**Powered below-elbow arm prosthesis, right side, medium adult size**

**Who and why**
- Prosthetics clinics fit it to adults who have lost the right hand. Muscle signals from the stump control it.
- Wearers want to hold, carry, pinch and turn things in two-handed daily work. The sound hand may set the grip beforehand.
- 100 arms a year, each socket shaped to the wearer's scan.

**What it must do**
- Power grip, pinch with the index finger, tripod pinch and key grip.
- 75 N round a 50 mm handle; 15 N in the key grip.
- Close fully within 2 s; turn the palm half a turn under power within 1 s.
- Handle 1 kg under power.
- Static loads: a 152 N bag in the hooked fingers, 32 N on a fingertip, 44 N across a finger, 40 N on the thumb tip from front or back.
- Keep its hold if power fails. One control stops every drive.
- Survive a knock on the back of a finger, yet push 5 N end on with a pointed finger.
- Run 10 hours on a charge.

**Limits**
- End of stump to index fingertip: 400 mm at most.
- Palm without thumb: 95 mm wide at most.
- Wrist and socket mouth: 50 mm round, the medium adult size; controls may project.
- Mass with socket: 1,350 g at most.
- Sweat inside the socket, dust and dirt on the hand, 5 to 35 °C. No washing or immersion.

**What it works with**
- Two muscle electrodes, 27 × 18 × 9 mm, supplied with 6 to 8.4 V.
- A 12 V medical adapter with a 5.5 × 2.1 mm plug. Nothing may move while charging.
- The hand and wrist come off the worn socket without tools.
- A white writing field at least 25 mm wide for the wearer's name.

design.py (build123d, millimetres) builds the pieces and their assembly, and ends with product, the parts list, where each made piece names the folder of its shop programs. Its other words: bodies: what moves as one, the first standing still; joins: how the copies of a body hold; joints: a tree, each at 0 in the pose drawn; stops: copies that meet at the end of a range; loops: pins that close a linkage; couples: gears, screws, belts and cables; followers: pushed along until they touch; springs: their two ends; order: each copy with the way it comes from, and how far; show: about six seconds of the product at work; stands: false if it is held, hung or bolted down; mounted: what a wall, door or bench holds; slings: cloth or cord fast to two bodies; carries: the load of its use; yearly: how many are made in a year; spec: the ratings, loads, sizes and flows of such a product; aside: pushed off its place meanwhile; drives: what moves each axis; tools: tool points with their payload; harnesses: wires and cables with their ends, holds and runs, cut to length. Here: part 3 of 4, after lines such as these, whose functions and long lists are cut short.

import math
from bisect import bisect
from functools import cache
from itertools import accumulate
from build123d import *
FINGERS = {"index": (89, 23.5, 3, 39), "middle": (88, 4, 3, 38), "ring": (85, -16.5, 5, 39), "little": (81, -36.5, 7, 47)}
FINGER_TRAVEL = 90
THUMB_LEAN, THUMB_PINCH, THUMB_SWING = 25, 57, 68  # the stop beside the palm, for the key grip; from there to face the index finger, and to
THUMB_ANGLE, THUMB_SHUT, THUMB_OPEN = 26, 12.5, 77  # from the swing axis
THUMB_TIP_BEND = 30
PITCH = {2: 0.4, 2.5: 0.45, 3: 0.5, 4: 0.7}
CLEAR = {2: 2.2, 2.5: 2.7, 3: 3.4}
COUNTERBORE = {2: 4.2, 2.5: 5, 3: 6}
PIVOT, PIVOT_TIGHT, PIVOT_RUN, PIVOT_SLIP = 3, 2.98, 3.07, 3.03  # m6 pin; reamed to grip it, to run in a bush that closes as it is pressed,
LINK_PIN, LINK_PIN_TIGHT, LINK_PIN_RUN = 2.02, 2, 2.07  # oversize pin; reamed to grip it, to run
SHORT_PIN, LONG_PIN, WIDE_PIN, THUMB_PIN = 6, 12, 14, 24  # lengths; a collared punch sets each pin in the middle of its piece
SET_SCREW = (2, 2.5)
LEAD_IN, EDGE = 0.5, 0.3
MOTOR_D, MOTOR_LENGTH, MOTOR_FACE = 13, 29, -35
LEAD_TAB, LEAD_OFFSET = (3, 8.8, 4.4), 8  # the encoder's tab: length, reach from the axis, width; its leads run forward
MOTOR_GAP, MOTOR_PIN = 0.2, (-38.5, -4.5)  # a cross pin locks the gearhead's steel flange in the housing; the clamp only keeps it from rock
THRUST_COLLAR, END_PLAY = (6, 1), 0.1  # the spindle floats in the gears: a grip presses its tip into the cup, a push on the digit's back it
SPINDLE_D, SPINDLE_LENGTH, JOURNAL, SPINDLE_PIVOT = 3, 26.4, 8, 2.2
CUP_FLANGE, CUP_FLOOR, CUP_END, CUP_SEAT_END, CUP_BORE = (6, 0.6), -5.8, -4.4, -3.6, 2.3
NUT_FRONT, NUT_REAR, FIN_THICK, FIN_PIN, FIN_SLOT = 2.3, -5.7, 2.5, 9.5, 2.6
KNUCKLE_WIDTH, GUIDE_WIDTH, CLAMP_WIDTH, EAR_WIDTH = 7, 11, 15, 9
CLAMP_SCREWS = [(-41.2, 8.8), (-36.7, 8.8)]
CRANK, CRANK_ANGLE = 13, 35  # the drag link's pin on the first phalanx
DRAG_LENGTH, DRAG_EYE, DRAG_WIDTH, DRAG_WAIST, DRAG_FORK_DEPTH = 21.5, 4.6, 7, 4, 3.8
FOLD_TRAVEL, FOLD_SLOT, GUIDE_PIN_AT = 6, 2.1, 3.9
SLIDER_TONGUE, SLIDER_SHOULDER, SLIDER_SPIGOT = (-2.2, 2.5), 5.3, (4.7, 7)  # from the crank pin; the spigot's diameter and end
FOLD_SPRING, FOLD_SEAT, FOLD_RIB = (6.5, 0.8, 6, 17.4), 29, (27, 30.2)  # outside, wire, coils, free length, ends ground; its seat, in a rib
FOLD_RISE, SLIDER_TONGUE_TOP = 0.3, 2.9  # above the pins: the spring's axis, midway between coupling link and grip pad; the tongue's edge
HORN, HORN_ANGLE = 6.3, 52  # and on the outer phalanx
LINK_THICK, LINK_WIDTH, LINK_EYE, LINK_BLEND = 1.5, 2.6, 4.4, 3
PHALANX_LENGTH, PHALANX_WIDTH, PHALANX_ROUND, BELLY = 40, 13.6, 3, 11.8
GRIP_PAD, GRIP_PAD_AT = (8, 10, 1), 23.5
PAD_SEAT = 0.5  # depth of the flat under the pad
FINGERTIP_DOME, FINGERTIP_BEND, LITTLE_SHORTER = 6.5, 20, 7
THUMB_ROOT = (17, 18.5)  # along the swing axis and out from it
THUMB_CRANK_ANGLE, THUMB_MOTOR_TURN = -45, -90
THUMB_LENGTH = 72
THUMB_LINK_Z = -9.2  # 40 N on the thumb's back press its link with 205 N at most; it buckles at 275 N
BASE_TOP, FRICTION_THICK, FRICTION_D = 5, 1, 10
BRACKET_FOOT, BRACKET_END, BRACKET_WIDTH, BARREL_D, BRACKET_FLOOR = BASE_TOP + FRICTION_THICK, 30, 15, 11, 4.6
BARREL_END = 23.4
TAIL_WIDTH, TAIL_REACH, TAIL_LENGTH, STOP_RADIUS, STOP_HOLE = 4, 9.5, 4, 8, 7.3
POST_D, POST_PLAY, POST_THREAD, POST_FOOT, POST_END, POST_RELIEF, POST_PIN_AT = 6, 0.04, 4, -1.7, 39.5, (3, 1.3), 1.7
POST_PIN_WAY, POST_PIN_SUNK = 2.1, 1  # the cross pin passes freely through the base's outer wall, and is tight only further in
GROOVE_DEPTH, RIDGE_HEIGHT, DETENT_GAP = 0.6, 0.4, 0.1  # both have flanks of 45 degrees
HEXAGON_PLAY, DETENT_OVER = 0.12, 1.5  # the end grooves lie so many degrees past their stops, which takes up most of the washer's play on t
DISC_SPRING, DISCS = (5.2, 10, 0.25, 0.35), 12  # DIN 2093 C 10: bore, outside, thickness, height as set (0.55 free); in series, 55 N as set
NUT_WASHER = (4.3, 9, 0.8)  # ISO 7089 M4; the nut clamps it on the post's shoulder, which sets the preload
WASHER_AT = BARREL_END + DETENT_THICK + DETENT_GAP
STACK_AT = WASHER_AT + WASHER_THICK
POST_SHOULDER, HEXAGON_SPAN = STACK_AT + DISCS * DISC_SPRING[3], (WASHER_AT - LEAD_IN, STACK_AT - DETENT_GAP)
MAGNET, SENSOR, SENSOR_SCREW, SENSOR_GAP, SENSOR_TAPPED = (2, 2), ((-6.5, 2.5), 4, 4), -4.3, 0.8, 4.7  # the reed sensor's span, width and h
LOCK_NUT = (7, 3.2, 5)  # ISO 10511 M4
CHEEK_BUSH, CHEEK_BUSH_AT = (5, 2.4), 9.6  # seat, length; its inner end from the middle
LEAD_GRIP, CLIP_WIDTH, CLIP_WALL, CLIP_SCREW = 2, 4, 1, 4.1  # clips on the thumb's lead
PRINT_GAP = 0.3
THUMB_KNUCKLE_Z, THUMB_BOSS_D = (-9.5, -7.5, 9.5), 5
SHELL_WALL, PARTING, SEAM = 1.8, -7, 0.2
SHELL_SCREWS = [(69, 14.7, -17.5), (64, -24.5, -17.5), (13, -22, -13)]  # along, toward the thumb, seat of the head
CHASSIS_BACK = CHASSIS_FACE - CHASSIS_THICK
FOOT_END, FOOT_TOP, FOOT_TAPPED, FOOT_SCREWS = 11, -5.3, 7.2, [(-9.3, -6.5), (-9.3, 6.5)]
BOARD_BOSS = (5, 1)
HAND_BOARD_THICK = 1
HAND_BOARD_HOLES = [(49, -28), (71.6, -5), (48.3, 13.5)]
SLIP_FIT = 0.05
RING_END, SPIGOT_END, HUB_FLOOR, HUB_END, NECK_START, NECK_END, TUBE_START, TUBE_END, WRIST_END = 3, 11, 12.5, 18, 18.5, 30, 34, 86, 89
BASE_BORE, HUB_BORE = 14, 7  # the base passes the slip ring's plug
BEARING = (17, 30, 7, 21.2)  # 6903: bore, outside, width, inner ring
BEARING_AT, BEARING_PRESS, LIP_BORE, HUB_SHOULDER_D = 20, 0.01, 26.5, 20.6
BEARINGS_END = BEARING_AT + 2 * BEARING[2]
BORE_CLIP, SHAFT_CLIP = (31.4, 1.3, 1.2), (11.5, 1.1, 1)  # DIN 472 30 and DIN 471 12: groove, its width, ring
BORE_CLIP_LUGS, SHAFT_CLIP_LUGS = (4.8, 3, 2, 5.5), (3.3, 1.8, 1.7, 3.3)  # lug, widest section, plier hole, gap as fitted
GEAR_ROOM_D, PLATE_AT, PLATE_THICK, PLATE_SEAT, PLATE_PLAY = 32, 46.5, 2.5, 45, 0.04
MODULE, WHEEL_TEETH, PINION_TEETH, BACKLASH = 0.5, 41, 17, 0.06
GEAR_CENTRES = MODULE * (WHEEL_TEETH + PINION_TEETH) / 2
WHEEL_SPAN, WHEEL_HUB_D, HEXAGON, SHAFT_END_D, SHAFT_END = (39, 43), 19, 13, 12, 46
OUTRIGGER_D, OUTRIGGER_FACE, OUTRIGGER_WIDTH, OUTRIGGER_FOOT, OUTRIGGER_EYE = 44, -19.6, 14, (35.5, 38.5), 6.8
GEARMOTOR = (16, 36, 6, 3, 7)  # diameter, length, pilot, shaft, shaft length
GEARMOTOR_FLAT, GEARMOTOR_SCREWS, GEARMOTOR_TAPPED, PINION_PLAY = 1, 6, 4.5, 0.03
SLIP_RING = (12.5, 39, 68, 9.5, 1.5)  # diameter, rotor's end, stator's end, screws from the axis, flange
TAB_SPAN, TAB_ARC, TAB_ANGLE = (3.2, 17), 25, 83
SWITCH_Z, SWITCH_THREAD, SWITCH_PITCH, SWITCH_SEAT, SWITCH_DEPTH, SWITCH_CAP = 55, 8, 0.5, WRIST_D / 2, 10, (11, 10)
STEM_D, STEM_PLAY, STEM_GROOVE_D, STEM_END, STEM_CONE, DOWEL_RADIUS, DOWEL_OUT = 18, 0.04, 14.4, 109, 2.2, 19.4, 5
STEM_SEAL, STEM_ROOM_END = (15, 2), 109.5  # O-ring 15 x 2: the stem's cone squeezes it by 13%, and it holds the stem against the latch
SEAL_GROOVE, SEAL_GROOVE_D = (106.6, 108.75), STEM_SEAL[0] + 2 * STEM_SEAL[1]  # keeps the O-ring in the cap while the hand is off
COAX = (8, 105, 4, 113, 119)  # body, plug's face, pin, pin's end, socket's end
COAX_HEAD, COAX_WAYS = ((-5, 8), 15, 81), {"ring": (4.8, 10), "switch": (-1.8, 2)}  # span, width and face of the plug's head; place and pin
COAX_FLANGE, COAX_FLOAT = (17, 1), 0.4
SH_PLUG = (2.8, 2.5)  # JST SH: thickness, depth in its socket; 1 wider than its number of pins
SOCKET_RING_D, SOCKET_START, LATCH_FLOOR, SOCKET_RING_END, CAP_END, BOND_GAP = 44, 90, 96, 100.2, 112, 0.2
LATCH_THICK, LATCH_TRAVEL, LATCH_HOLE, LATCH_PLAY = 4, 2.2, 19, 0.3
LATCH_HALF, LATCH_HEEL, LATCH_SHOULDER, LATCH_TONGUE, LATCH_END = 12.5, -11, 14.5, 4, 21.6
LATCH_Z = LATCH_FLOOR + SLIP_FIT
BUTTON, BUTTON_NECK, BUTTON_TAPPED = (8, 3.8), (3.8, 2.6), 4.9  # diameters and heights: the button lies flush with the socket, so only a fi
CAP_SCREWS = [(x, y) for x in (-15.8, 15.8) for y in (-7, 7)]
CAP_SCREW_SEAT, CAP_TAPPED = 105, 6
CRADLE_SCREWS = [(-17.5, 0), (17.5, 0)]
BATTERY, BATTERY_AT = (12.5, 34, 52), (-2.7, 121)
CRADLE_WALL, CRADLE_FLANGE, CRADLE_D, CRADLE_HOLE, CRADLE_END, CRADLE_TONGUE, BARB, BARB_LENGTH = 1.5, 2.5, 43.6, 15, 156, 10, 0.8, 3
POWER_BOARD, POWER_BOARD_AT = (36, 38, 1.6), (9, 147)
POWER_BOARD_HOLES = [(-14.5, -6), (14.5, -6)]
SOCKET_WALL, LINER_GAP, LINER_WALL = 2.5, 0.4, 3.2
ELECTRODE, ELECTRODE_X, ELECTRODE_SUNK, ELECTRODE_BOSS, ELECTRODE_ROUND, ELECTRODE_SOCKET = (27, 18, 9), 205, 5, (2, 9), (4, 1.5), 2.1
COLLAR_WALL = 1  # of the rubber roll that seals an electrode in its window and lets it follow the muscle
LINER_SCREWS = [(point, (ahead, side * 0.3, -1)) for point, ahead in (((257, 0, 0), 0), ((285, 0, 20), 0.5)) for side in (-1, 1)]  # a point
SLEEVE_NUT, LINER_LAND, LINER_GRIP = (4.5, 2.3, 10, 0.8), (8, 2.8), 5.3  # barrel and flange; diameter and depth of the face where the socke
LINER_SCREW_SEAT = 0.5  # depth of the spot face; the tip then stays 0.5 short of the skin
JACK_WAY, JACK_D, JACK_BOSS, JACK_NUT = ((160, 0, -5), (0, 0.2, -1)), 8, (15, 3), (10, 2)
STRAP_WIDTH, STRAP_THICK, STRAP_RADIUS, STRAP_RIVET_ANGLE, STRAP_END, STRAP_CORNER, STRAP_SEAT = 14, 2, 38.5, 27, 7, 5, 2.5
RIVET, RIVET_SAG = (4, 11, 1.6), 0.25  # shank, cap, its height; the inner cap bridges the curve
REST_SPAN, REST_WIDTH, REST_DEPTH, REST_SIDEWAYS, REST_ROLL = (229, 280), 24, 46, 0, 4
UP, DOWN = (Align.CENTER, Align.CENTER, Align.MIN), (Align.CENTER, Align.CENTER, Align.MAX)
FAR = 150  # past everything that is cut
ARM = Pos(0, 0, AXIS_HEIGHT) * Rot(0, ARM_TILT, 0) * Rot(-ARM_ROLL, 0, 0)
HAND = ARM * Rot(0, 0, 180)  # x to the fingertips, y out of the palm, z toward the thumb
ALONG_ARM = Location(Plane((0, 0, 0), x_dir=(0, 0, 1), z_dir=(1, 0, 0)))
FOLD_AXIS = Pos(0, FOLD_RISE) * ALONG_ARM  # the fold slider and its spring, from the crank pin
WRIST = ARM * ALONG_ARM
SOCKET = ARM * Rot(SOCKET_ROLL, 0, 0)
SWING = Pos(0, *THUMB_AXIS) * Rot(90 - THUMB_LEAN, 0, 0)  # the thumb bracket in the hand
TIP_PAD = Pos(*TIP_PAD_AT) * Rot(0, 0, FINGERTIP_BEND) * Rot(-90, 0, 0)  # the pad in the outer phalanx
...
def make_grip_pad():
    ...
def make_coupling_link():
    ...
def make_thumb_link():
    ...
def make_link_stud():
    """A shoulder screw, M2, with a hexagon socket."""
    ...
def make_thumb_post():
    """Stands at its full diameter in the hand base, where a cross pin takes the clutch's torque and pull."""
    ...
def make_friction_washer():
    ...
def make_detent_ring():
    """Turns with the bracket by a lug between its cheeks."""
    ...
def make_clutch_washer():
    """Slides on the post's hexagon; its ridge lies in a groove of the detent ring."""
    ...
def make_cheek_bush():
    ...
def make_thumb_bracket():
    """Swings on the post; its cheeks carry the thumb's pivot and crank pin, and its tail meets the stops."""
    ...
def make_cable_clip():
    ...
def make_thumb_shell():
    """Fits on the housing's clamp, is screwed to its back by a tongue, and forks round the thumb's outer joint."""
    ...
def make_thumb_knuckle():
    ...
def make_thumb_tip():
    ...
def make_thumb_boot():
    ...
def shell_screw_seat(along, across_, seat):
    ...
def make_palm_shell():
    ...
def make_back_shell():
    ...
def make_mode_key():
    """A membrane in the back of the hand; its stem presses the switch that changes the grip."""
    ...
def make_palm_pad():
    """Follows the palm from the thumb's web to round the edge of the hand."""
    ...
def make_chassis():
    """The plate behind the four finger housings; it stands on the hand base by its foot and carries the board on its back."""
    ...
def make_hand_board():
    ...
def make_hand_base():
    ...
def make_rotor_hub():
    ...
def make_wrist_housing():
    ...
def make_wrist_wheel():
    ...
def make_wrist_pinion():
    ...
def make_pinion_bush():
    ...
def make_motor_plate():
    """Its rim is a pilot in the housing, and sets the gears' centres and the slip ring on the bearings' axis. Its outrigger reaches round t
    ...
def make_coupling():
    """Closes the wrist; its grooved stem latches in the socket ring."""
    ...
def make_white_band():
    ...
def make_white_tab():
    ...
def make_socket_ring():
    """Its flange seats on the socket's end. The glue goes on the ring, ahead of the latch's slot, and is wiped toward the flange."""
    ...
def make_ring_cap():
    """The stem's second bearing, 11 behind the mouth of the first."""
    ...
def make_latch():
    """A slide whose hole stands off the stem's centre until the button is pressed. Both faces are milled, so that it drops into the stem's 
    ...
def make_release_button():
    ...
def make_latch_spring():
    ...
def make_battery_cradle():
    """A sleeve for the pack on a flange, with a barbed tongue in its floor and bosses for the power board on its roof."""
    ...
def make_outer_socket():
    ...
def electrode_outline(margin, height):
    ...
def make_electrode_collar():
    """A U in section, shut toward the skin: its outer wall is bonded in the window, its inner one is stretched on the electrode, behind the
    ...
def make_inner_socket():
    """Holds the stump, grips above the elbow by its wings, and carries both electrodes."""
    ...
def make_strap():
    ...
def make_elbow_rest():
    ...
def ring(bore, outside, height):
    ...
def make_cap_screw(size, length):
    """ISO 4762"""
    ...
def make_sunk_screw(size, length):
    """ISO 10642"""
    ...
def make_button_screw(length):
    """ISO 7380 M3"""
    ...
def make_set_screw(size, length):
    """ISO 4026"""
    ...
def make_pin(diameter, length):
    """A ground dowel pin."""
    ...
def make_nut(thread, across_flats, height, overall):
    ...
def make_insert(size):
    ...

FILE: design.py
def make_disc_stack():
    """Disc springs laid face to face and back to back."""
    bore, outside, thickness, height = DISC_SPRING
    land, dish = thickness / 2, height - thickness
    with BuildPart() as stack:
        for k in range(DISCS):
            low, high, inward = (bore / 2, outside / 2, land) if k % 2 else (outside / 2, bore / 2, -land)
            z = k * height
            turned([(low, z), (low, z + thickness), (high - inward, z + height), (high, z + height), (high, z + dish), (low + inward, z)])
    return stack.part


def make_thumb_sensor():
    span, width, height = SENSOR
    with BuildPart() as sensor:
        block(span, across(width), (0, height))
        through((SENSOR_SCREW, 0), CLEAR[2])
    return sensor.part


def make_digit_motor(turn=0):
    """Gear motor with a Hall encoder, whose tab carries the six leads. Its solid steel flange bears the spindle's collar, and is cross-drilled to suit the turn at which it is fitted."""
    rear = MOTOR_FACE - MOTOR_LENGTH
    with BuildPart() as motor:
        rod(ALONG_ARM, MOTOR_D, rear, MOTOR_FACE)
        block((rear, rear + LEAD_TAB[0]), (-LEAD_TAB[1], 0), across(LEAD_TAB[2]))
        rod(ALONG_ARM, SPINDLE_D + SLIP_FIT, MOTOR_FACE - JOURNAL - LEAD_IN, 0, Mode.SUBTRACT)
        rod(ALONG_ARM, THRUST_COLLAR[0] + SEAM, MOTOR_FACE - THRUST_COLLAR[1] - END_PLAY, 0, Mode.SUBTRACT)
        rod(Rot(-turn, 0, 0) * Pos(*MOTOR_PIN), LINK_PIN_RUN, -FAR, FAR, Mode.SUBTRACT)
    return motor.part


def make_digit_spindle():
    with BuildPart() as spindle:
        rod(ALONG_ARM, SPINDLE_D, MOTOR_FACE - JOURNAL, MOTOR_FACE + SPINDLE_LENGTH)
        rod(ALONG_ARM, THRUST_COLLAR[0], MOTOR_FACE - THRUST_COLLAR[1], MOTOR_FACE)
        rod(ALONG_ARM, SPINDLE_PIVOT, MOTOR_FACE, CUP_FLOOR)
        chamfer(spindle.faces().sort_by(Axis.X)[-1].edges(), SEAM)
    return spindle.part


def make_wrist_motor():
    diameter, length, pilot, shaft, _ = GEARMOTOR
    with BuildPart() as motor:
        Cylinder(diameter / 2, length, align=UP)
        Cylinder((pilot - SLIP_FIT) / 2, PLATE_THICK - LEAD_IN, align=DOWN)
        rod(Location(), shaft + SLIP_FIT, -FAR, JOURNAL, Mode.SUBTRACT)
        for side in (-1, 1):
            rod(Pos(0, side * GEARMOTOR_SCREWS), 2, 0, GEARMOTOR_TAPPED, Mode.SUBTRACT)
    return motor.part


def make_wrist_shaft():
    with BuildPart() as shaft:
        rod(Location(), GEARMOTOR[3], -GEARMOTOR[4], JOURNAL)
        block((GEARMOTOR_FLAT, FAR), across(FAR), (-FAR, -PLATE_THICK), Mode.SUBTRACT)
    return shaft.part


def make_slip_ring():
    diameter, _, end, screw, flange = SLIP_RING
    with BuildPart() as stator:
        rod(Location(), diameter, PLATE_AT, end)
        with BuildSketch(Plane.XY.offset(PLATE_AT + PLATE_THICK)):
            SlotCenterToCenter(2 * screw, COUNTERBORE[2] + 1, rotation=90)
        extrude(amount=flange)
        for hole in SLIP_RING_SCREWS:
            through(hole, CLEAR[2])
        rod(Location(), HUB_BORE - SEAM / 2, 0, PLATE_AT + JOURNAL, Mode.SUBTRACT)
    return stator.part


def make_slip_ring_rotor():
    with BuildPart() as rotor:
        rod(Location(), HUB_BORE - SEAM, SLIP_RING[1], PLATE_AT + JOURNAL)
    return rotor.part


def make_power_switch():
    with BuildPart() as switch:
        Cylinder(SWITCH_CAP[0] / 2, SWITCH_CAP[1], align=UP)
        fillet(switch.edges().sort_by(Axis.Z)[-1], 1)
        Cylinder(SWITCH_THREAD / 2, SWITCH_DEPTH, align=DOWN)
    return switch.part


def sh_socket(place, pins):
    """The mouth of a JST SH socket, its row along y."""
    block(across(SH_PLUG[0] + SEAM), across(pins + 1 + SEAM), (-SH_PLUG[1], 0), Mode.SUBTRACT, place)


def make_coaxial_plug():
    span, width, face = COAX_HEAD
    with BuildPart() as plug:
        rod(Location(), COAX[0] - SLIP_FIT, TUBE_END, COAX[1])
        rod(Location(), COAX[2], COAX[1], COAX[3])
        chamfer(plug.edges().sort_by(Axis.Z)[-1], LEAD_IN)
        block(span, across(width), (face, TUBE_END))
        for x, pins in COAX_WAYS.values():
            sh_socket(Pos(x, 0, face) * Rot(180, 0, 0), pins)
    return plug.part


def make_coaxial_socket():
    """Floats by its flange between the cap and the cradle, and so follows the plug."""
    with BuildPart() as socket:
        rod(Location(), COAX[0] - COAX_FLOAT, COAX[1] + PRINT_GAP, COAX[4])
        rod(Location(), COAX_FLANGE[0], CAP_END - COAX_FLANGE[1], CAP_END - 2 * SLIP_FIT)
        rod(Location(), COAX[2] + SLIP_FIT, 0, COAX[3] + LEAD_IN, Mode.SUBTRACT)
    return socket.part


def make_o_ring(bore, cord):
    with BuildPart() as seal:
        Torus((bore + cord) / 2, cord / 2)
    return seal.part


def make_battery():
    with BuildPart() as pack:
        Box(*BATTERY, align=UP)
        fillet(pack.edges().filter_by(Axis.Z), 2)
    return pack.part


def make_power_board():
    with BuildPart() as board:
        with BuildSketch():
            RectangleRounded(*POWER_BOARD[:2], 1)
        extrude(amount=POWER_BOARD[2])
        for hole in POWER_BOARD_HOLES:
            through(hole, CLEAR[2])
    return board.part


def make_electrode():
    length, width, height = ELECTRODE
    with BuildPart() as electrode:
        extrude(electrode_outline(0, -ELECTRODE_SUNK), ELECTRODE_SUNK - LINER_WALL)
        fillet(electrode.faces().sort_by(Axis.Z)[0].edges(), ELECTRODE_ROUND[1])
        extrude(electrode_outline(SEAM - COLLAR_WALL, -LINER_WALL), height + LINER_WALL - ELECTRODE_SUNK)
        with BuildSketch(Plane.XY.offset(-ELECTRODE_SUNK)):  # three titanium contacts
            with GridLocations(length / 3, 0, 3, 1):
                RectangleRounded(length / 6, width * 2 / 3, 1)
        extrude(amount=-LEAD_IN)
        sh_socket(ELECTRODE_MOUTH, 3)
    return electrode.part


def make_sleeve_nut():
    barrel, length, flange, height = SLEEVE_NUT
    with BuildPart() as nut:
        turned([(1.5, -length), (barrel / 2, -length, EDGE), (barrel / 2, 0), (flange / 2, 0), (flange / 2, height, EDGE), (1.5, height)])
    return nut.part


def make_charging_jack():
    with BuildPart() as jack:
        turned([(0, -13), (3.25, -13), (3.25, -8), (4, -8), (4, 0), (5, 0), (5, 2), (2.9, 2), (2.9, -8), (1, -8), (1, 1), (0, 1)])
    return jack.part


def make_rivet():
    shank, cap, height = RIVET
    grip = STRAP_THICK + STRAP_SEAT + RIVET_SAG
    with BuildPart() as rivet:
        turned([(0, height), (cap / 2, height, height / 2), (cap / 2, 0), (shank / 2, 0), (shank / 2, -grip), (shank, -grip), (shank, -grip - 1, LEAD_IN), (0, -grip - 1)])
    return rivet.part


def make_bore_circlip():
    """DIN 472; its bore stands off centre, so that it thins toward the lugs."""
    outer, (lug, width, hole, gap) = BORE_CLIP[0] / 2, BORE_CLIP_LUGS
    reach, aside = outer - lug + hole, gap / 2 + hole
    turn = math.asin(aside / reach)
    with BuildPart() as clip:
        with BuildSketch() as flat:
            Circle(outer + width)
            with Locations((0, -0.2 * width)):
                Circle(outer - 0.8 * width, mode=Mode.SUBTRACT)
            with Locations(Rot(0, 0, math.degrees(turn)) * Pos(-gap / 4, -outer)):
                Rectangle(2 * hole + gap / 2, 2 * lug)
            mirror(about=Plane.YZ)
            Circle(outer, mode=Mode.INTERSECT)
            Rectangle(gap, 2 * outer, align=(Align.CENTER, Align.MAX), mode=Mode.SUBTRACT)
            fillet(flat.vertices(), 0.2 * width)
            with Locations(*[(side * aside, -reach * math.cos(turn)) for side in (-1, 1)]):
                Circle(hole / 2, mode=Mode.SUBTRACT)
        extrude(amount=BORE_CLIP[2])
    return clip.part


def make_shaft_circlip():
    """DIN 471"""
    inner, (lug, width, hole, gap) = SHAFT_CLIP[0] / 2, SHAFT_CLIP_LUGS
    aside, hanging = gap / 2 + hole, (Align.CENTER, Align.MAX)
    down = math.sqrt((inner + lug - hole) ** 2 - aside**2)
    with BuildPart() as clip:
        with BuildSketch() as flat:
            with Locations((0, 0.2 * width)):
                Circle(inner + 0.8 * width)
            with Locations((-aside, -0.6 * inner), (aside, -0.6 * inner)):
                Rectangle(2 * hole, inner + lug, align=hanging)
            Circle(inner + lug, mode=Mode.INTERSECT)
            Circle(inner, mode=Mode.SUBTRACT)
            Rectangle(gap, inner + 2 * lug, align=hanging, mode=Mode.SUBTRACT)
            fillet(flat.vertices(), 0.15 * width)
            with Locations((-aside, -down), (aside, -down)):
                Circle(hole / 2, mode=Mode.SUBTRACT)
        extrude(amount=SHAFT_CLIP[2])
    return clip.part


def drive_places(housing, crank_angle):
    """Housing, nut, drag link and crank pin of one screw drive."""
    crank = polar(CRANK, crank_angle)
    fin = Vector(crank.X - math.sqrt(DRAG_LENGTH**2 - (crank.Y - FIN_PIN) ** 2), FIN_PIN)
    return {"housing": housing, "nut": housing * Pos(fin.X, 0), "drag": housing * Pos(fin) * Rot(0, 0, heading(crank - fin)), "crank": housing * Pos(crank)}


def finger_places(name):
    flexion, housing = FINGERS[name][3], HAND * knuckle(name)
    joint = polar(PHALANX_LENGTH, flexion)
    back = ANCHOR_PIN - joint
    horn = heading(back) - math.degrees(math.acos((back.length**2 + HORN**2 - LINK_LENGTH**2) / (2 * back.length * HORN)))
    link = housing * Pos(ANCHOR_PIN) * Rot(0, 0, heading(joint + polar(HORN, horn) - ANCHOR_PIN))
    outer = housing * Pos(joint) * Rot(0, 0, horn - HORN_ANGLE)
    return drive_places(housing, CRANK_ANGLE + flexion) | {"motor": housing, "first": housing * Rot(0, 0, flexion), "link": link, "outer": outer,
                                                          "slider": housing * Rot(0, 0, flexion) * Pos(CRANK_PIN), "pad": outer * Pos(-LITTLE_SHORTER * (name == "little"), 0) * TIP_PAD}


def centred(length):
    return Pos(0, 0, -length / 2)


def level(z):
    return Pos(0, 0, z)


BRACKET = HAND * SWING
POST = BRACKET * ALONG_ARM
THUMB = BRACKET * Pos(*THUMB_ROOT) * Rot(0, 0, THUMB_ANGLE)
THUMB_TIP = THUMB * Pos(THUMB_LENGTH, 0) * Rot(0, 0, -THUMB_TIP_BEND)
CHEEKS = [THUMB * Pos(THUMB_LENGTH, 0) * Rot(turn, 0, 0) * level(CHEEK_BUSH_AT) for turn in (0, 180)]
THUMB_LINK = BRACKET * Pos(THUMB_ANCHOR_PIN) * Rot(0, 0, heading(THUMB_LINK_SPAN))
PIN_SCREWS = [place * level(SET_SCREW[1]) for place in (*(BRACKET * place for place, _ in BRACKET_SET_SCREWS), THUMB_TIP * KNUCKLE_SET_SCREW[0])]
FINGER = {name: finger_places(name) for name in FINGERS}
DIGIT = FINGER | {"thumb": drive_places(THUMB * Rot(0, 0, 180), 180 + THUMB_CRANK_ANGLE - THUMB_ANGLE) | {"motor": THUMB * Rot(0, 0, 180) * Rot(THUMB_MOTOR_TURN, 0, 0)}}
BOARD = HAND * Pos(0, CHASSIS_BACK - BOARD_BOSS[1], 0) * Rot(90, 0, 0)
PLATE_TOP = PLATE_AT + PLATE_THICK
PINION = WRIST * Pos(-GEAR_CENTRES, 0)
LATCH = WRIST * level(LATCH_Z)
CLIPS = [BRACKET * BRACKET_CLIP, HAND * CHASSIS_CLIP]
JACK = SOCKET * jack_seat()

if __name__ == "__main__":
    housing, nut, drag_link, bush = make_actuator_housing(), make_lead_nut(), make_drag_link(), make_knuckle_bush()
    motor, spindle, first_phalanx, outer, link = make_digit_motor(), make_digit_spindle(), make_first_phalanx(), make_outer_phalanx(), make_coupling_link()
    tip_pad, grip_pad, electrode, rivet = make_fingertip_pad(), make_grip_pad(), make_electrode(), make_rivet()
    cup, slider, fold_spring, set_screw = make_thrust_cup(), make_fold_slider(), make_fold_spring(), make_set_screw(*SET_SCREW)
    cap_screw, sunk_screw, pin, insert, bought_ring = map(cache, (make_cap_screw, make_sunk_screw, make_pin, make_insert, ring))
    middle_knuckle, cheek_bush, collar, sleeve_nut = make_middle_knuckle(), make_cheek_bush(), make_electrode_collar(), make_sleeve_nut()
    digits, fingers = DIGIT.values(), FINGER.values()
    assembly = Compound(children=[
        SOCKET * make_outer_socket(),  # Outer socket-1
        SOCKET * make_inner_socket(),  # Inner socket-1
        *[SOCKET * place * sleeve_nut for place in liner_nuts()],  # Socket nut
        *[SOCKET * place * level(-LINER_SCREW_SEAT) * make_button_screw(5) for place in liner_screw_seats()],  # Socket screw
        *[SOCKET * place * electrode for place in electrode_seats()],  # Electrode
        *[SOCKET * place * collar for place in electrode_seats()],  # Electrode collar
        SOCKET * STRAP * make_strap(),  # Strap-1
        *[SOCKET * STRAP * place * rivet for place in RIVET_SEATS],  # Rivet
        ARM * Rot(REST_ROLL, 0, 0) * make_elbow_rest(),  # Elbow rest-1
        JACK * make_charging_jack(),  # Charging jack-1
        JACK * level(-JACK_BOSS[1] - JACK_NUT[1]) * make_nut(JACK_D, *JACK_NUT, JACK_NUT[1]),  # Jack nut-1
        WRIST * make_socket_ring(),  # Socket ring-1
        LATCH * make_latch(),  # Latch-1
        WRIST * facing((0, SPRING_FOOT, LATCH_Z + LATCH_THICK / 2), (0, 1, 0)) * make_latch_spring(),  # Latch spring-1
        LATCH * BUTTON_SEAT * make_release_button(),  # Release button-1
        LATCH * BUTTON_SEAT * level(BUTTON[1]) * sunk_screw(2, 8),  # Button screw-1
        WRIST * make_ring_cap(),  # Ring cap-1
        *[WRIST * Pos(*screw, CAP_SCREW_SEAT) * cap_screw(2.5, 10) for screw in CAP_SCREWS],  # Cap screw
        WRIST * make_coaxial_socket(),  # Coaxial socket-1
        WRIST * level(SEAL_GROOVE[1] - STEM_SEAL[1] / 2) * make_o_ring(*STEM_SEAL),  # Stem seal-1
        WRIST * make_battery_cradle(),  # Battery cradle-1
        *[WRIST * Pos(*screw, CAP_END + CRADLE_FLANGE) * cap_screw(2.5, 8) for screw in CRADLE_SCREWS],  # Cradle screw
        WRIST * Pos(BATTERY_AT[0], 0, BATTERY_AT[1]) * make_battery(),  # Battery-1
        WRIST * POWER_BOARD_SEAT * make_power_board(),  # Power board-1
        *[WRIST * POWER_BOARD_SEAT * Pos(*hole) * insert(2) for hole in POWER_BOARD_HOLES],  # Cradle insert
        *[WRIST * POWER_BOARD_SEAT * Pos(*hole, POWER_BOARD[2]) * cap_screw(2, 5) for hole in POWER_BOARD_HOLES],  # Power board screw
        WRIST * make_coupling(),  # Coupling-1
        WRIST * make_coaxial_plug(),  # Coaxial plug-1
        WRIST * Pos(DOWEL_RADIUS, 0, WRIST_END + DOWEL_OUT - LONG_PIN) * pin(PIVOT, LONG_PIN),  # Drive pin-1
        *[WRIST * place * sunk_screw(2, 6) for place in COUPLING_SCREWS],  # Coupling screw
        WRIST * make_wrist_housing(),  # Wrist housing-1
        WRIST * BAND * make_white_band(),  # White band-1
        WRIST * SWITCH * make_power_switch(),  # Power switch-1
        *[WRIST * level(BEARING_AT + k * BEARING[2]) * bought_ring(BEARING[3] + SEAM, *BEARING[1:3]) for k in range(2)],  # Bearing outer ring
        *[WRIST * level(BEARING_AT + k * BEARING[2]) * bought_ring(BEARING[0], BEARING[3], BEARING[2]) for k in range(2)],  # Bearing inner ring
        WRIST * level(BEARINGS_END) * make_bore_circlip(),  # Bore circlip-1
        WRIST * level(PLATE_AT) * make_motor_plate(),  # Motor plate-1
        *[WRIST * Pos(screw) * level(PLATE_TOP) * cap_screw(2.5, 8) for screw in PLATE_SCREWS],  # Plate screw

        PINION * level(PLATE_TOP) * make_wrist_motor(),  # Wrist motor-1
        PINION * level(PLATE_TOP) * make_wrist_shaft(),  # Wrist motor shaft-1
        *[WRIST * level(PLATE_AT) * facing(screw, (0, 0, -1)) * sunk_screw(2, 6) for screw in MOTOR_SCREWS],  # Motor screw
        PINION * make_wrist_pinion(),  # Wrist pinion-1
        PINION * make_pinion_bush(),  # Pinion bush-1
        PINION * level(OUTRIGGER_FOOT[0]) * pin(PIVOT, SHORT_PIN),  # Pinion pin-1
        WRIST * make_slip_ring(),  # Slip ring-1
        WRIST * make_slip_ring_rotor(),  # Slip ring rotor-1
        *[WRIST * Pos(screw) * level(PLATE_TOP + SLIP_RING[4]) * cap_screw(2, 4) for screw in SLIP_RING_SCREWS],  # Slip ring screw
        WRIST * make_rotor_hub(),  # Rotor hub-1
        WRIST * make_wrist_wheel(),  # Wrist wheel-1
        WRIST * level(WHEEL_SPAN[1]) * make_shaft_circlip(),  # Shaft circlip-1
        *[WRIST * place * sunk_screw(2.5, 8) for place in HUB_SCREWS],  # Hub screw
        WRIST * Rot(0, 0, TAB_ANGLE) * make_white_tab(),  # White tab-1
        WRIST * make_hand_base(),  # Hand base-1
        *[WRIST * Pos(stop) * level(-BRACKET_FOOT - TAIL_LENGTH) * pin(PIVOT, LONG_PIN) for stop in STOPS_IN_BASE],  # Stop pin
        HAND * make_chassis(),  # Chassis-1
        *[WRIST * Pos(x, y) * cap_screw(3, 10) for y, x in FOOT_SCREWS],  # Chassis screw
        BOARD * make_hand_board(),  # Hand board-1
        *[BOARD * Pos(*hole, HAND_BOARD_THICK) * cap_screw(2, 5) for hole in HAND_BOARD_HOLES],  # Hand board screw
        HAND * make_palm_shell(),  # Palm shell-1
        HAND * make_palm_pad(),  # Palm pad-1
        HAND * make_back_shell(),  # Back shell-1
        HAND * key_seat() * make_mode_key(),  # Mode key-1
        *[HAND * place * insert(2) for place in SHELL_INSERTS],  # Shell insert
        *[HAND * shell_screw_seat(*screw) * cap_screw(2, 10) for screw in SHELL_SCREWS],  # Shell screw
        *[digit["housing"] * housing for digit in digits],  # Actuator housing
        *[digit["housing"] * seat * cap_screw(2, 5) for digit in digits for seat in HOUSING_SCREW_SEATS],  # Housing screw
        *[digit["housing"] * facing((*screw, -EAR_WIDTH / 2), (0, 0, -1)) * cap_screw(2, 8) for digit in digits for screw in CLAMP_SCREWS],  # Clamp screw
        *[place * bush for place in [digit["housing"] for digit in digits] + [finger["outer"] for finger in fingers]],  # Knuckle bush
        *[finger["housing"] * centred(LONG_PIN) * pin(PIVOT, LONG_PIN) for finger in fingers],  # Knuckle pin
        DIGIT["thumb"]["housing"] * centred(WIDE_PIN) * pin(PIVOT, WIDE_PIN),  # Thumb root pin-1
        *[digit["housing"] * Pos(*MOTOR_PIN) * centred(WIDE_PIN) * pin(LINK_PIN, WIDE_PIN) for digit in digits],  # Motor pin
        *[finger["motor"] * motor for finger in fingers],  # Digit motor
        *[finger["motor"] * spindle for finger in fingers],  # Lead screw
        DIGIT["thumb"]["motor"] * make_digit_motor(THUMB_MOTOR_TURN),  # Thumb motor-1
        DIGIT["thumb"]["motor"] * make_digit_spindle(),  # Thumb lead screw-1
        *[finger["housing"] * ALONG_ARM * cup for finger in fingers],  # Thrust cup
        DIGIT["thumb"]["housing"] * ALONG_ARM * make_thumb_thrust_cup(),  # Thumb thrust cup-1
        *[digit["nut"] * nut for digit in digits],  # Lead nut
        *[digit["drag"] * drag_link for digit in digits],  # Drag link
        *[digit["drag"] * centred(SHORT_PIN) * pin(LINK_PIN, SHORT_PIN) for digit in digits],  # Fin pin
        *[finger["crank"] * centred(LONG_PIN) * pin(LINK_PIN, LONG_PIN) for finger in fingers],  # Crank pin
        DIGIT["thumb"]["crank"] * centred(WIDE_PIN) * pin(LINK_PIN, WIDE_PIN),  # Thumb crank pin-1
        *[finger["first"] * first_phalanx for finger in fingers],  # First phalanx
        *[finger["first"] * Pos(GRIP_PAD_AT, BELLY - PAD_SEAT) * Rot(-90, 0, 0) * grip_pad for finger in fingers],  # Grip pad
        *[finger["slider"] * FOLD_AXIS * slider for finger in fingers],  # Fold slider
        *[finger["slider"] * Pos(GUIDE_PIN_AT, 0) * centred(LONG_PIN) * pin(LINK_PIN, LONG_PIN) for finger in fingers],  # Guide pin
        *[finger["slider"] * FOLD_AXIS * level(SLIDER_SHOULDER) * fold_spring for finger in fingers],  # Fold spring
        *[finger["link"] * centred(LINK_THICK) * link for finger in fingers],  # Coupling link
        *[finger["link"] * centred(SHORT_PIN) * pin(LINK_PIN, SHORT_PIN) for finger in fingers],  # Anchor pin
        *[finger["outer"] * centred(LONG_PIN) * pin(PIVOT, LONG_PIN) for finger in fingers],  # Middle pin
        *[finger["outer"] * Pos(HORN_PIN) * centred(SHORT_PIN) * pin(LINK_PIN, SHORT_PIN) for finger in fingers],  # Horn pin
        *[finger["outer"] * middle_knuckle for finger in fingers],  # Middle knuckle
        *[FINGER[name]["outer"] * outer for name in ("index", "middle", "ring")],  # Outer phalanx
        FINGER["little"]["outer"] * make_little_phalanx(),  # Little phalanx-1
        *[finger["pad"] * tip_pad for finger in fingers],  # Fingertip pad
        POST * Rot(0, 0, POST_TURN) * make_thumb_post(),  # Thumb post-1
        WRIST * POST_PIN * level(-LONG_PIN - POST_PIN_SUNK) * pin(LINK_PIN, LONG_PIN),  # Post pin-1
        WRIST * SENSOR_SEAT * make_thumb_sensor(),  # Thumb sensor-1
        WRIST * SENSOR_SEAT * Pos(SENSOR_SCREW, 0, SENSOR[2]) * cap_screw(2, 8),  # Sensor screw-1
        BRACKET * MAGNET_SEAT * level(-MAGNET[1]) * pin(*MAGNET),  # Thumb magnet-1
        POST * level(BASE_TOP) * make_friction_washer(),  # Friction washer-1
        BRACKET * make_thumb_bracket(),  # Thumb bracket-1
        POST * level(BARREL_END) * Rot(0, 0, 180) * make_detent_ring(),  # Detent ring-1
        POST * level(WASHER_AT) * Rot(0, 0, -DETENT_OVER) * make_clutch_washer(),  # Clutch washer-1
        POST * level(STACK_AT) * make_disc_stack(),  # Disc spring-1
        POST * level(POST_SHOULDER) * bought_ring(*NUT_WASHER),  # Nut washer-1
        POST * level(POST_SHOULDER + NUT_WASHER[2]) * make_nut(POST_THREAD, *LOCK_NUT),  # Clutch nut-1
        *[place * set_screw for place in PIN_SCREWS],  # Pin screw
        THUMB * make_thumb_shell(),  # Thumb shell-1
        *[place * cheek_bush for place in CHEEKS],  # Cheek bush
        THUMB_LINK * level(THUMB_LINK_Z) * make_thumb_link(),  # Thumb link-1
        THUMB_LINK * centred(BRACKET_WIDTH) * make_link_stud(),  # Link stud-1
        THUMB_TIP * make_thumb_knuckle(),  # Thumb knuckle-1
        THUMB_TIP * centred(THUMB_PIN) * pin(PIVOT, THUMB_PIN),  # Thumb pin-1
        THUMB_TIP * Pos(THUMB_HORN_PIN) * level(THUMB_KNUCKLE_Z[0]) * pin(LINK_PIN, LONG_PIN),  # Thumb horn pin-1
        THUMB_TIP * make_thumb_tip(),  # Thumb tip-1
        *[place * make_cable_clip() for place in CLIPS],  # Cable clip
        *[place * Pos(0, CLIP_SCREW, CLIP_WALL) * cap_screw(2, 4) for place in CLIPS],  # Clip screw
        HAND * make_thumb_boot(),  # Thumb boot-1
    ])


# ---- The product
def at(place, *point):
    return list((place * Pos(*point or (0, 0, 0))).position)


def way(place, *direction):
    return list(Vector(at(place, *direction or (0, 0, 1))) - place.position)


def copies(piece, count):
    return [f"{piece}-{k + 1}" for k in range(count)]


def made(material, finish, *names, **words):
    return {name: {"folder": name.lower().replace(" ", "_"), "material": material, "finish": finish, **words} for name in names}


def bought(description, *names, **words):
    return {name: {"bought": description, **words} for name in names}


def thread(male, size, start, end, pitch=None):
    return {"male": male, "d": size, "pitch": pitch or PITCH[size], "from": list(start), "to": list(end)}


def hinge(name, on, moves, place, **words):
    return {"name": name, "type": "hinge", "on": on, "moves": moves, "at": at(place), "axis": way(place), **words}


def slide(name, on, moves, place, **words):
    return hinge(name, on, moves, place, **words) | {"type": "slide"}


def loop(first, second, place):
    return {"between": [first, second], "at": at(place), "axis": way(place)}


def put(names, place=None, direction=(0, 0, 1), travel=30):
    step = {"put": [names] if isinstance(names, str) else names}
    return step | {"from": way(place, *direction), "travel": travel} if place else step


def put_each(piece, places, travel=15):
    return [put(f"{piece}-{k + 1}", place, travel=travel) for k, place in enumerate(places)]


def group(name, *steps):
    return {"group": name, "steps": list(steps)}


X_, Y_, Z_, BACK_X, BACK_Y, BACK_Z = (1, 0, 0), (0, 1, 0), (0, 0, 1), (-1, 0, 0), (0, -1, 0), (0, 0, -1)
BLACK_METAL, BLACK_PLASTIC, STAINLESS = "black anodised", "#1d1d20 plastic", "stainless steel"
HARD_PIN = {"material": "hardened steel, 60 HRC", "finish": "ground steel"}  # fitted with grease
DIGIT_DRIVE = "lead screw gear motor 13 mm, 7.4 V, 1.4 A, planetary 17:1, 1590 rpm, 120 N, M3 spindle with hardened pivot and thrust collar, cross-drilled steel flange, Hall encoder"
THUMB_DRIVE = "lead screw gear motor 13 mm, 7.4 V, 1.4 A, planetary 27:1, 1000 rpm, 190 N, M3 spindle with hardened pivot and thrust collar, cross-drilled steel flange, Hall encoder"
DRIVE_OF = {name: [f"Digit motor-{k}", f"Lead screw-{k}"] for k, name in enumerate(FINGERS, 1)} | {"thumb": ["Thumb motor-1", "Thumb lead screw-1"]}
SPINDLE_THREAD = thread(True, SPINDLE_D, (MOTOR_FACE, 0, 0), (MOTOR_FACE + SPINDLE_LENGTH, 0, 0))
WRIST_DRIVE = "planetary gear motor 16 mm with slipping backlock, 7.4 V, 1 A, 110:1, 100 rpm, 0.25 N m"
SLIP_RING_UNIT = "capsule slip ring 12.5 mm, 12 ways, 2 A each"
pieces = {
    **made("aluminium 7075-T6", BLACK_METAL, "Actuator housing", "First phalanx", "Middle knuckle", "Chassis", "Rotor hub", "Wrist housing"),
    **made("aluminium 7075-T6", "aluminium", "Thumb bracket", "Thumb knuckle", "Coupling", "Socket ring", "Ring cap", "Motor plate"),
    **made("aluminium 7075-T6", "#cdbb72 anodised", "Hand base"),
    **made("brass C360", "brass", "Lead nut", "Drag link", "Fold slider", "Wrist wheel"),
    **made("phosphor bronze", "bronze", "Knuckle bush", "Cheek bush", "Thrust cup", "Thumb thrust cup", "Pinion bush"),
    **made("alloy steel 42CrMo4", "nickel", "Thumb post", "Wrist pinion", "Link stud"),  # from quenched and tempered bar
    **made("stainless steel 303", STAINLESS, "Release button"),
    **made("stainless steel 420", STAINLESS, "Detent ring", "Clutch washer"),
    **made("stainless steel 304", STAINLESS, "Coupling link", "Thumb link", "Latch", "Latch spring"),  # the spring of hard-drawn wire
    **made("stainless spring steel 301", STAINLESS, "Fold spring"),  # wire to EN 10270-3, 1.4310 HS, 2100 MPa
    **made("phenolic laminate", "brown plastic", "Friction washer"),
    **made("ASA", BLACK_PLASTIC, "Outer phalanx", "Little phalanx", "Thumb shell", "Palm shell", "Back shell", "Battery cradle", "Elbow rest", "Cable clip"),
    **made("PETG", "#343230 plastic", "Outer socket"),
    **made("PETG", BLACK_PLASTIC, "Inner socket"),
    **made("rubber NBR", "black rubber", "Fingertip pad", "Grip pad", "Palm pad", "Thumb tip", "Mode key"),
    **made("rubber", "light grey rubber", "Electrode collar"),  # polyurethane of a grade for skin contact
    # Polyurethane rubber of 20 Shore A. With its crease drawn out it stretches by a third at the open thumb, by two thirds if that is also opposed, and takes 0.2 N m at most.
    **made("rubber", "black rubber", "Thumb boot"),
    **made("FR4", "green plastic", "Hand board", "Power board"),
    **made("leather", "black", "Strap"),
    **made("PET", "white plastic", "White band", "White tab", flexible=True),
    # The drives, the switch, the sensor, the electrodes and the coaxial pair are ordered to these sizes and ratings
    **bought(DIGIT_DRIVE, "Digit motor", material="steel", finish="steel", grams=19),
    **bought(DIGIT_DRIVE, "Lead screw", material=STAINLESS, finish=STAINLESS, grams=2, threads=[SPINDLE_THREAD]),
    **bought(THUMB_DRIVE, "Thumb motor", material="steel", finish="steel", grams=19),
    **bought(THUMB_DRIVE, "Thumb lead screw", material=STAINLESS, finish=STAINLESS, grams=2, threads=[SPINDLE_THREAD]),
    **bought(WRIST_DRIVE, "Wrist motor", material="steel", finish="steel", grams=33,
             threads=[thread(False, 2, (0, side * GEARMOTOR_SCREWS, 0), (0, side * GEARMOTOR_SCREWS, GEARMOTOR_TAPPED)) for side in (-1, 1)]),
    **bought(WRIST_DRIVE, "Wrist motor shaft", material="steel", finish="steel", grams=1),
    **bought(SLIP_RING_UNIT, "Slip ring", material="PC", finish="black plastic", grams=7),
    **bought(SLIP_RING_UNIT, "Slip ring rotor", material="PC", finish="black plastic", grams=2),
    **bought("latching push switch M8 x 0.5 with leads, 24 V 0.5 A", "Power switch", material="PC", finish="#2b2458 plastic", grams=3,
             threads=[thread(True, SWITCH_THREAD, (0, 0, 0), (0, 0, -SWITCH_DEPTH), SWITCH_PITCH)]),
    **bought("coaxial wrist plug, 5 poles, 5 A", "Coaxial plug", material="brass", finish="gold", grams=4),
    **bought("coaxial wrist bushing, 5 poles, 5 A", "Coaxial socket", material="brass", finish="gold", grams=3),
    **bought("lithium polymer pack 2S 603450, 7.4 V, 1200 mAh, 6 A, with protection, balancer and thermistor", "Battery", material="lithium cell", finish="blue plastic", grams=52),
    **bought("myoelectric electrode with amplifier, 27 x 18, 6 to 8.4 V, 1 mA", "Electrode", material="ABS", finish="light grey plastic", grams=4.5),
    **bought("double cap rivet 11 mm, as set", "Rivet", material="brass", finish="nickel", grams=1, set=True),
    **bought("reed sensor 9 x 4 x 4 with leads, normally open, 24 V 0.1 A", "Thumb sensor", material="PBT-GF30", finish="black plastic", grams=0.3),
    **bought("MAGNET 2x2", "Thumb magnet"),
    **bought("ORING 15x2", "Stem seal"),
    **bought("JACK 5.5x2.1", "Charging jack"),
    **bought("panel nut M8 x 1, 10 across flats", "Jack nut", material="brass", finish="nickel", grams=0.7, threads=[thread(False, JACK_D, (0, 0, 0), (0, 0, JACK_NUT[1]), 1)]),
    **bought("BEARING 6903", "Bearing inner ring", "Bearing outer ring"),
    **bought("bore circlip DIN 472 30 x 1.2, groove 31.4 x 1.3", "Bore circlip", material="spring steel", finish="blackened spring steel", grams=2, flexible=True),
    **bought("shaft circlip DIN 471 12 x 1, groove 11.5 x 1.1", "Shaft circlip", material="spring steel", finish="blackened spring steel", grams=0.5, flexible=True),
    **bought("stack of 12 disc springs DIN 2093 C, 10 x 5.2 x 0.25, in series", "Disc spring", material="spring steel 51CrV4", finish="phosphated, dark grey", grams=1.3),
    **bought("ISO7089 M4", "Nut washer"),
    **bought("ISO10511 M4", "Clutch nut"),
    **bought("ISO2338 3x12", "Knuckle pin", "Middle pin", "Drive pin", finish=STAINLESS),
    **bought("hardened dowel pin 3 m6 x 12, steel, ISO 8734", "Stop pin", **HARD_PIN, grams=0.67),
    **bought("hardened dowel pin 3 m6 x 6, steel, ISO 8734", "Pinion pin", **HARD_PIN, grams=0.33),
    **bought("ISO2338 3x14", "Thumb root pin", finish=STAINLESS),
    **bought("ISO2338 3x24", "Thumb pin", finish=STAINLESS),
    **bought("hardened oversize dowel pin 2.02 x 14", "Thumb crank pin", "Motor pin", **HARD_PIN, grams=0.35),
    **bought("hardened oversize dowel pin 2.02 x 12", "Crank pin", "Guide pin", "Thumb horn pin", "Post pin", **HARD_PIN, grams=0.3),
    **bought("hardened oversize dowel pin 2.02 x 6", "Fin pin", "Anchor pin", "Horn pin", **HARD_PIN, grams=0.15),
    # Every screw has a dry locking patch: liquid lockers craze the printed pieces.
    **bought("ISO4026 M2x2.5", "Pin screw"),
    **bought("ISO4762 M2x4", "Slip ring screw", "Clip screw"),
    **bought("ISO4762 M2x5", "Housing screw", "Hand board screw", "Power board screw"),
    **bought("ISO4762 M2x8", "Clamp screw", "Sensor screw", finish="blackened steel"),
    **bought("ISO4762 M2x10", "Shell screw", finish=STAINLESS),
    **bought("ISO4762 M2.5x8", "Plate screw", "Cradle screw"),
    **bought("ISO4762 M2.5x10", "Cap screw"),
    **bought("ISO4762 M3x10", "Chassis screw"),
    **bought("ISO10642 M2x6", "Coupling screw", "Motor screw", finish="blackened steel"),
    **bought("ISO10642 M2x8", "Button screw", finish="blackened steel"),
    **bought("ISO10642 M2.5x8", "Hub screw"),
    **bought("ISO7380 M3x5", "Socket screw", finish=STAINLESS),
    **bought("INSERT M2x4", "Shell insert", "Cradle insert"),
    **bought("flanged sleeve nut M3, knurled barrel 4.5, flange 10", "Socket nut", material=STAINLESS, finish=STAINLESS, grams=0.6,
             threads=[thread(False, 3, (0, 0, -SLEEVE_NUT[1]), (0, 0, SLEEVE_NUT[3]))]),
}

bodies = {
    "socket": ["Outer socket-1"],
    "latch": ["Latch-1", "Release button-1", "Button screw-1"],
    "wrist": ["Coupling-1", "Coaxial plug-1", "Drive pin-1", *copies("Coupling screw", 4), "Wrist housing-1", "White band-1", "Power switch-1", *copies("Bearing outer ring", 2),
              "Bore circlip-1", "Motor plate-1", "Pinion pin-1", *copies("Plate screw", 4), "Wrist motor-1", *copies("Motor screw", 2), "Slip ring-1", *copies("Slip ring screw", 2)],
    "pinion": ["Wrist motor shaft-1", "Wrist pinion-1", "Pinion bush-1"],
    "palm": ["Rotor hub-1", *copies("Bearing inner ring", 2), "Wrist wheel-1", "Shaft circlip-1", "Slip ring rotor-1", *copies("Hub screw", 3), "White tab-1", "Hand base-1",
             *copies("Stop pin", 2), "Chassis-1", *copies("Chassis screw", 2), "Hand board-1", *copies("Hand board screw", 3), "Palm shell-1", "Palm pad-1", "Back shell-1",
             *copies("Shell insert", 3), *copies("Shell screw", 3), *copies("Actuator housing", 4), *copies("Housing screw", 8), *copies("Clamp screw", 8),
             *copies("Knuckle bush", 4), *copies("Digit motor", 4), *copies("Anchor pin", 4), "Thumb post-1", "Post pin-1", "Friction washer-1", "Disc spring-1", "Nut washer-1",
             "Clutch nut-1", "Cable clip-2", "Clip screw-2", *copies("Thrust cup", 4), *copies("Motor pin", 4), "Thumb sensor-1", "Sensor screw-1", "Mode key-1"],
    "thumb detent": ["Clutch washer-1"],
    "thumb bracket": ["Thumb bracket-1", "Thumb root pin-1", "Thumb crank pin-1", *copies("Pin screw", 2), "Link stud-1", "Detent ring-1", "Thumb magnet-1", "Cable clip-1", "Clip screw-1"],
    "thumb": ["Actuator housing-5", "Housing screw-9", "Housing screw-10", "Clamp screw-9", "Clamp screw-10", "Knuckle bush-5", "Thumb thrust cup-1", "Thumb motor-1", "Motor pin-5",
              "Thumb shell-1", *copies("Cheek bush", 2), "Thumb boot-1"],  # only the boot's cuff goes with the thumb, and its rim stays on the palm
    "thumb tip": ["Thumb knuckle-1", "Thumb pin-1", "Pin screw-3", "Thumb horn pin-1", "Thumb tip-1"],
    "thumb link": ["Thumb link-1"],
}
joints = [
    {"name": "release button", "type": "slide", "on": "socket", "moves": "latch", "at": at(LATCH, 0, 0, LATCH_THICK / 2), "axis": way(WRIST, *BACK_Y), "range": [0, LATCH_TRAVEL]},
    {"name": "disconnect", "type": "slide", "on": "socket", "moves": "wrist", "at": at(WRIST, 0, 0, LATCH_FLOOR), "axis": way(WRIST, *BACK_Z), "range": [0, 30],
     "comes_out": True, "after": {"release button": LATCH_TRAVEL}, "holds_by": ["Latch-1", "Coupling-1"]},
    hinge("wrist", "wrist", "palm", WRIST * level(BEARING_AT + BEARING[2])),
    hinge("wrist pinion", "wrist", "pinion", PINION * level(PLATE_TOP)),
    hinge("thumb swing", "palm", "thumb bracket", POST * level(THUMB_ROOT[0]) * Rot(180, 0, 0), range=[0, THUMB_SWING], holds_by=["Clutch washer-1", "Detent ring-1"]),
    slide("thumb detent", "palm", "thumb detent", POST * level(WASHER_AT), range=[0, RIDGE_HEIGHT]),
    hinge("thumb", "thumb bracket", "thumb", THUMB * Rot(180, 0, 0), range=[THUMB_ANGLE - THUMB_OPEN, THUMB_ANGLE - THUMB_SHUT]),
    hinge("thumb tip", "thumb", "thumb tip", THUMB_TIP),
    hinge("thumb link", "thumb bracket", "thumb link", THUMB_LINK * level(THUMB_LINK_Z)),
]
loops = [loop("thumb link", "thumb tip", THUMB_TIP * Pos(THUMB_HORN_PIN) * level(THUMB_LINK_Z))]
couples = [{"follows": "wrist pinion", "drive": "wrist", "ratio": -WHEEL_TEETH / PINION_TEETH, "between": ["Wrist pinion-1", "Wrist wheel-1"]}]
stops = [{"joint": "thumb swing", "at": end, "between": ["Thumb bracket-1", name]} for end, name in zip((0, THUMB_SWING), copies("Stop pin", 2))]
stops += [{"joint": "release button", "at": end, "between": ["Latch-1", "Socket ring-1"]} for end in (0, LATCH_TRAVEL)]
followers = [{"joint": "thumb detent", "between": ["Clutch washer-1", "Detent ring-1"], "toward": -1}]
springs = [{"copy": "Latch spring-1", "from": ["socket", at(LATCH, 0, SPRING_FOOT, LATCH_THICK / 2)], "to": ["latch", at(LATCH, 0, LATCH_HEEL, LATCH_THICK / 2)]},
           {"copy": "Disc spring-1", "from": ["thumb detent", at(POST, 0, 0, STACK_AT)], "to": ["palm", at(POST, 0, 0, POST_SHOULDER)]}]
# The motor gives 2.6 N mm an amp, and its gearhead passes on 80%; thread and pivot take 0.37 N mm for each newton. So at the driver's limit of 1.33 A
# a finger's spindle pulls 120 N and the thumb's 190 N, and half of that without end. The greased guide passes on 73%, to a mean lever of 11.5 to 12 mm.
# That is 22 N from each finger round a 50 mm handle, and 17 N in the key grip.
FINGER_RATING, THUMB_RATING = {"rated": 0.5, "peak": 1, "speed": 65}, {"rated": 0.8, "peak": 1.6, "speed": 38}
# The wrist has 0.25 N m x 41 / 17 without end. Its backlock holds without current, and slips at 1.2 N m to save the teeth.
drives = [{"joint": "wrist", "by": ["Wrist motor-1", "Wrist motor shaft-1"], "rated": 0.55, "peak": 1.1, "speed": 245}]
joins = [
    ["Socket ring-1", "Outer socket-1", "glue"], ["Elbow rest-1", "Outer socket-1", "glue"], ["Battery-1", "Battery cradle-1", "snap"],
    *[[name, "Outer socket-1", "stake"] for name in copies("Rivet", 2)],
    *[[name, "Inner socket-1", "press"] for name in copies("Socket nut", len(LINER_SCREWS))],
    *[[name, "Inner socket-1", "glue"] for name in copies("Electrode collar", 2)],
    *[[f"Electrode-{k}", f"Electrode collar-{k}", "press"] for k in (1, 2)],
    # The inserts are knurled and melted in
    *[[name, "Battery cradle-1", "press"] for name in copies("Cradle insert", 2)],
    *[[name, "Palm shell-1", "press"] for name in copies("Shell insert", 3)],
    *[[name, "Hand base-1", "press"] for name in ("Post pin-1", *copies("Stop pin", 2))],
    *[[name, "Rotor hub-1", "press"] for name in copies("Bearing inner ring", 2)], ["Pinion bush-1", "Wrist pinion-1", "press"], ["Pinion pin-1", "Motor plate-1", "press"],
    ["Coaxial plug-1", "Coupling-1", "glue"], ["Drive pin-1", "Coupling-1", "press"], ["White band-1", "Wrist housing-1", "glue"], ["White tab-1", "Rotor hub-1", "glue"],
    # The slip ring's rotor and the boot are held by elastic glue that peels for service; the boot's pull goes through its lip, and along its cuff.
    ["Slip ring rotor-1", "Rotor hub-1", "glue"], ["Palm pad-1", "Palm shell-1", "glue"], *[["Thumb boot-1", f"{name} shell-1", "glue"] for name in ("Thumb", "Palm")],
    ["Thumb magnet-1", "Thumb bracket-1", "glue"], ["Mode key-1", "Back shell-1", "glue"], ["Thumb horn pin-1", "Thumb knuckle-1", "press"], ["Thumb tip-1", "Thumb knuckle-1", "glue"],
    *[[name, "Thumb shell-1", "glue"] for name in copies("Cheek bush", 2)],
]
module_steps, tip_steps = {}, []

for k, (name, digit) in enumerate(DIGIT.items(), 1):
    place, (motor_copy, screw_copy) = digit["housing"], DRIVE_OF[name]
    carrier, cranked, cup_copy = ("thumb", "thumb bracket", "Thumb thrust cup-1") if name == "thumb" else ("palm", f"{name} slider", f"Thrust cup-{k}")
    bodies |= {f"{name} nut": [f"Lead nut-{k}"], f"{name} screw": [screw_copy], f"{name} drag link": [f"Drag link-{k}", f"Fin pin-{k}"]}
    joints += [{"name": f"{name} nut", "type": "slide", "on": carrier, "moves": f"{name} nut", "at": at(digit["nut"]), "axis": way(place, *BACK_X)},
               hinge(f"{name} screw", carrier, f"{name} screw", place * ALONG_ARM * level(MOTOR_FACE)),
               hinge(f"{name} drag link", f"{name} nut", f"{name} drag link", digit["drag"])]
    loops.append(loop(f"{name} drag link", cranked, digit["crank"]))
    couples.append({"follows": f"{name} screw", "drive": f"{name} nut", "ratio": 360 / PITCH[SPINDLE_D], "between": [screw_copy, f"Lead nut-{k}"]})
    drives.append({"joint": name, "by": DRIVE_OF[name], **(THUMB_RATING if name == "thumb" else FINGER_RATING)})
    joins += [[f"Knuckle bush-{k}", f"Actuator housing-{k}", "press"], [motor_copy, f"Actuator housing-{k}", "clamp"], [f"Fin pin-{k}", f"Drag link-{k}", "press"],
              [cup_copy, f"Actuator housing-{k}", "press"], [f"Motor pin-{k}", f"Actuator housing-{k}", "press"]]
    module_steps[name] = [put(f"Actuator housing-{k}"), put(f"Knuckle bush-{k}", place), put(cup_copy, place, BACK_X, 45), put(f"Lead nut-{k}", place, BACK_X, 45),
                          put(DRIVE_OF[name], place, BACK_X, 45),  # the spindle is run into the nut as the motor goes in
                          put(f"Motor pin-{k}", place), put([f"Clamp screw-{2 * k - 1}", f"Clamp screw-{2 * k}"], place, BACK_Z),
                          put(f"Drag link-{k}", place, Y_), put(f"Fin pin-{k}", place)]

for k, (name, finger) in enumerate(FINGER.items(), 1):
    place, tip = finger["housing"], "Little phalanx-1" if name == "little" else f"Outer phalanx-{k}"
    core, core_bush = f"Middle knuckle-{k}", f"Knuckle bush-{len(DIGIT) + k}"
    bodies |= {name: [f"First phalanx-{k}", f"Grip pad-{k}", f"Knuckle pin-{k}", f"Middle pin-{k}", f"Fold spring-{k}"],
               f"{name} slider": [f"Fold slider-{k}", f"Crank pin-{k}", f"Guide pin-{k}"],
               f"{name} tip": [core, core_bush, tip, f"Horn pin-{k}", f"Fingertip pad-{k}"], f"{name} link": [f"Coupling link-{k}"]}
    joints += [hinge(name, "palm", name, place, range=[-FINGERS[name][3], FINGER_TRAVEL - FINGERS[name][3]]),
               hinge(f"{name} tip", name, f"{name} tip", finger["outer"]), hinge(f"{name} link", "palm", f"{name} link", finger["link"]),
               slide(f"{name} fold", name, f"{name} slider", finger["slider"] * ALONG_ARM, range=[0, FOLD_TRAVEL])]
    stops += [{"joint": f"{name} fold", "at": end, "between": [f"{pin_} pin-{k}", f"First phalanx-{k}"]} for end, pin_ in ((0, "Crank"), (FOLD_TRAVEL, "Guide"))]
    followers.append({"joint": f"{name} fold", "between": [f"Crank pin-{k}", f"First phalanx-{k}"], "toward": -1})
    springs.append({"copy": f"Fold spring-{k}", "from": [f"{name} slider", at(finger["slider"], SLIDER_SHOULDER, FOLD_RISE, 0)],
                    "to": [name, at(finger["first"], FOLD_SEAT, CRANK_PIN.Y + FOLD_RISE, 0)]})
    loops.append(loop(f"{name} link", f"{name} tip", finger["outer"] * Pos(HORN_PIN)))
    joins += [[f"Anchor pin-{k}", f"Actuator housing-{k}", "press"], [f"Middle pin-{k}", f"First phalanx-{k}", "press"], [f"Horn pin-{k}", core, "press"],
              [f"Knuckle pin-{k}", f"First phalanx-{k}", "press"], [f"Crank pin-{k}", f"Fold slider-{k}", "press"], [f"Guide pin-{k}", f"Fold slider-{k}", "press"],
              [core_bush, core, "press"], [tip, core, "glue"], [f"Grip pad-{k}", f"First phalanx-{k}", "glue"], [f"Fingertip pad-{k}", tip, "glue"]]
    tip_steps.append(group(f"{name} tip", put(core), put(core_bush, place), put(tip, finger["outer"], X_), put(f"Fingertip pad-{k}", finger["pad"], travel=15)))
    tip_steps.append(group(f"{name} phalanx", put(f"First phalanx-{k}"), put(f"Fold spring-{k}", finger["first"], BACK_X, 40), put(f"Fold slider-{k}", finger["first"], BACK_X),
                           put(f"Guide pin-{k}", place)))
    over_link = {"path": [way(finger["link"], PHALANX_LENGTH / 2, SEAM, 0), way(finger["first"], PHALANX_LENGTH, 0, 0)]}
    module_steps[name] += [put(f"Coupling link-{k}", place, X_), put(f"Anchor pin-{k}", place), put(f"@{name} phalanx") | over_link, put([f"Knuckle pin-{k}", f"Crank pin-{k}"], place),
                           put(f"@{name} tip", finger["link"], X_), put([f"Horn pin-{k}", f"Middle pin-{k}"], place), put(f"Grip pad-{k}", finger["first"], Y_, 15)]

thumb_steps = [
    group("thumb end", put("Thumb knuckle-1"), put("Thumb horn pin-1", THUMB, BACK_Z), put("Thumb link-1", THUMB, BACK_Z), put("Thumb tip-1", THUMB_TIP, X_)),
    group("thumb shell", put("Thumb shell-1"), *put_each("Cheek bush", CHEEKS)),
    group("thumb", *module_steps["thumb"], put("@thumb shell", THUMB, X_, 60), put(["Housing screw-9", "Housing screw-10"], THUMB, Y_), put("@thumb end", THUMB, X_, 90),
          put("Thumb pin-1", THUMB, BACK_Z), put("Pin screw-3", PIN_SCREWS[2])),
]
hand_steps = [
    *tip_steps,
    *[group(f"{name} finger", *module_steps[name]) for name in FINGERS],
    *thumb_steps,
    group("fingers", put("Chassis-1"), *[put(f"@{name} finger", HAND, Y_, 100) for name in FINGERS], put(copies("Housing screw", 8), HAND, BACK_Y),
          put("Hand board-1", HAND, BACK_Y), put(copies("Hand board screw", 3), HAND, BACK_Y)),
    group("palm shell", put("Palm shell-1"), put(copies("Shell insert", 3), HAND, BACK_Y), put("Palm pad-1", HAND, Y_)),
    group("back shell", put("Back shell-1"), put("Mode key-1", HAND * key_seat())),
    group("thumb bracket", put("Thumb bracket-1"), put("Thumb magnet-1", BRACKET * MAGNET_SEAT)),
    group("hand", put("Hand base-1"), put(["Thumb post-1", *copies("Stop pin", 2)], HAND, X_), put("Post pin-1", WRIST * POST_PIN),
          *[put(name, HAND, X_, 40) for name in ("Thumb sensor-1", "Sensor screw-1", "Friction washer-1", "@thumb bracket", "Detent ring-1", "Clutch washer-1", "Disc spring-1",
                                                 "Nut washer-1", "Clutch nut-1")],
          put("@fingers", HAND, BACK_Y, 110), put(copies("Chassis screw", 2), HAND, BACK_X), put("@palm shell", HAND, Y_, 40), put("@thumb", THUMB, X_, 50),
          put(["Thumb root pin-1", "Thumb crank pin-1", "Link stud-1"], THUMB, BACK_Z), *put_each("Pin screw", PIN_SCREWS[:2], 8), *put_each("Cable clip", CLIPS), *put_each("Clip screw", CLIPS)),
]
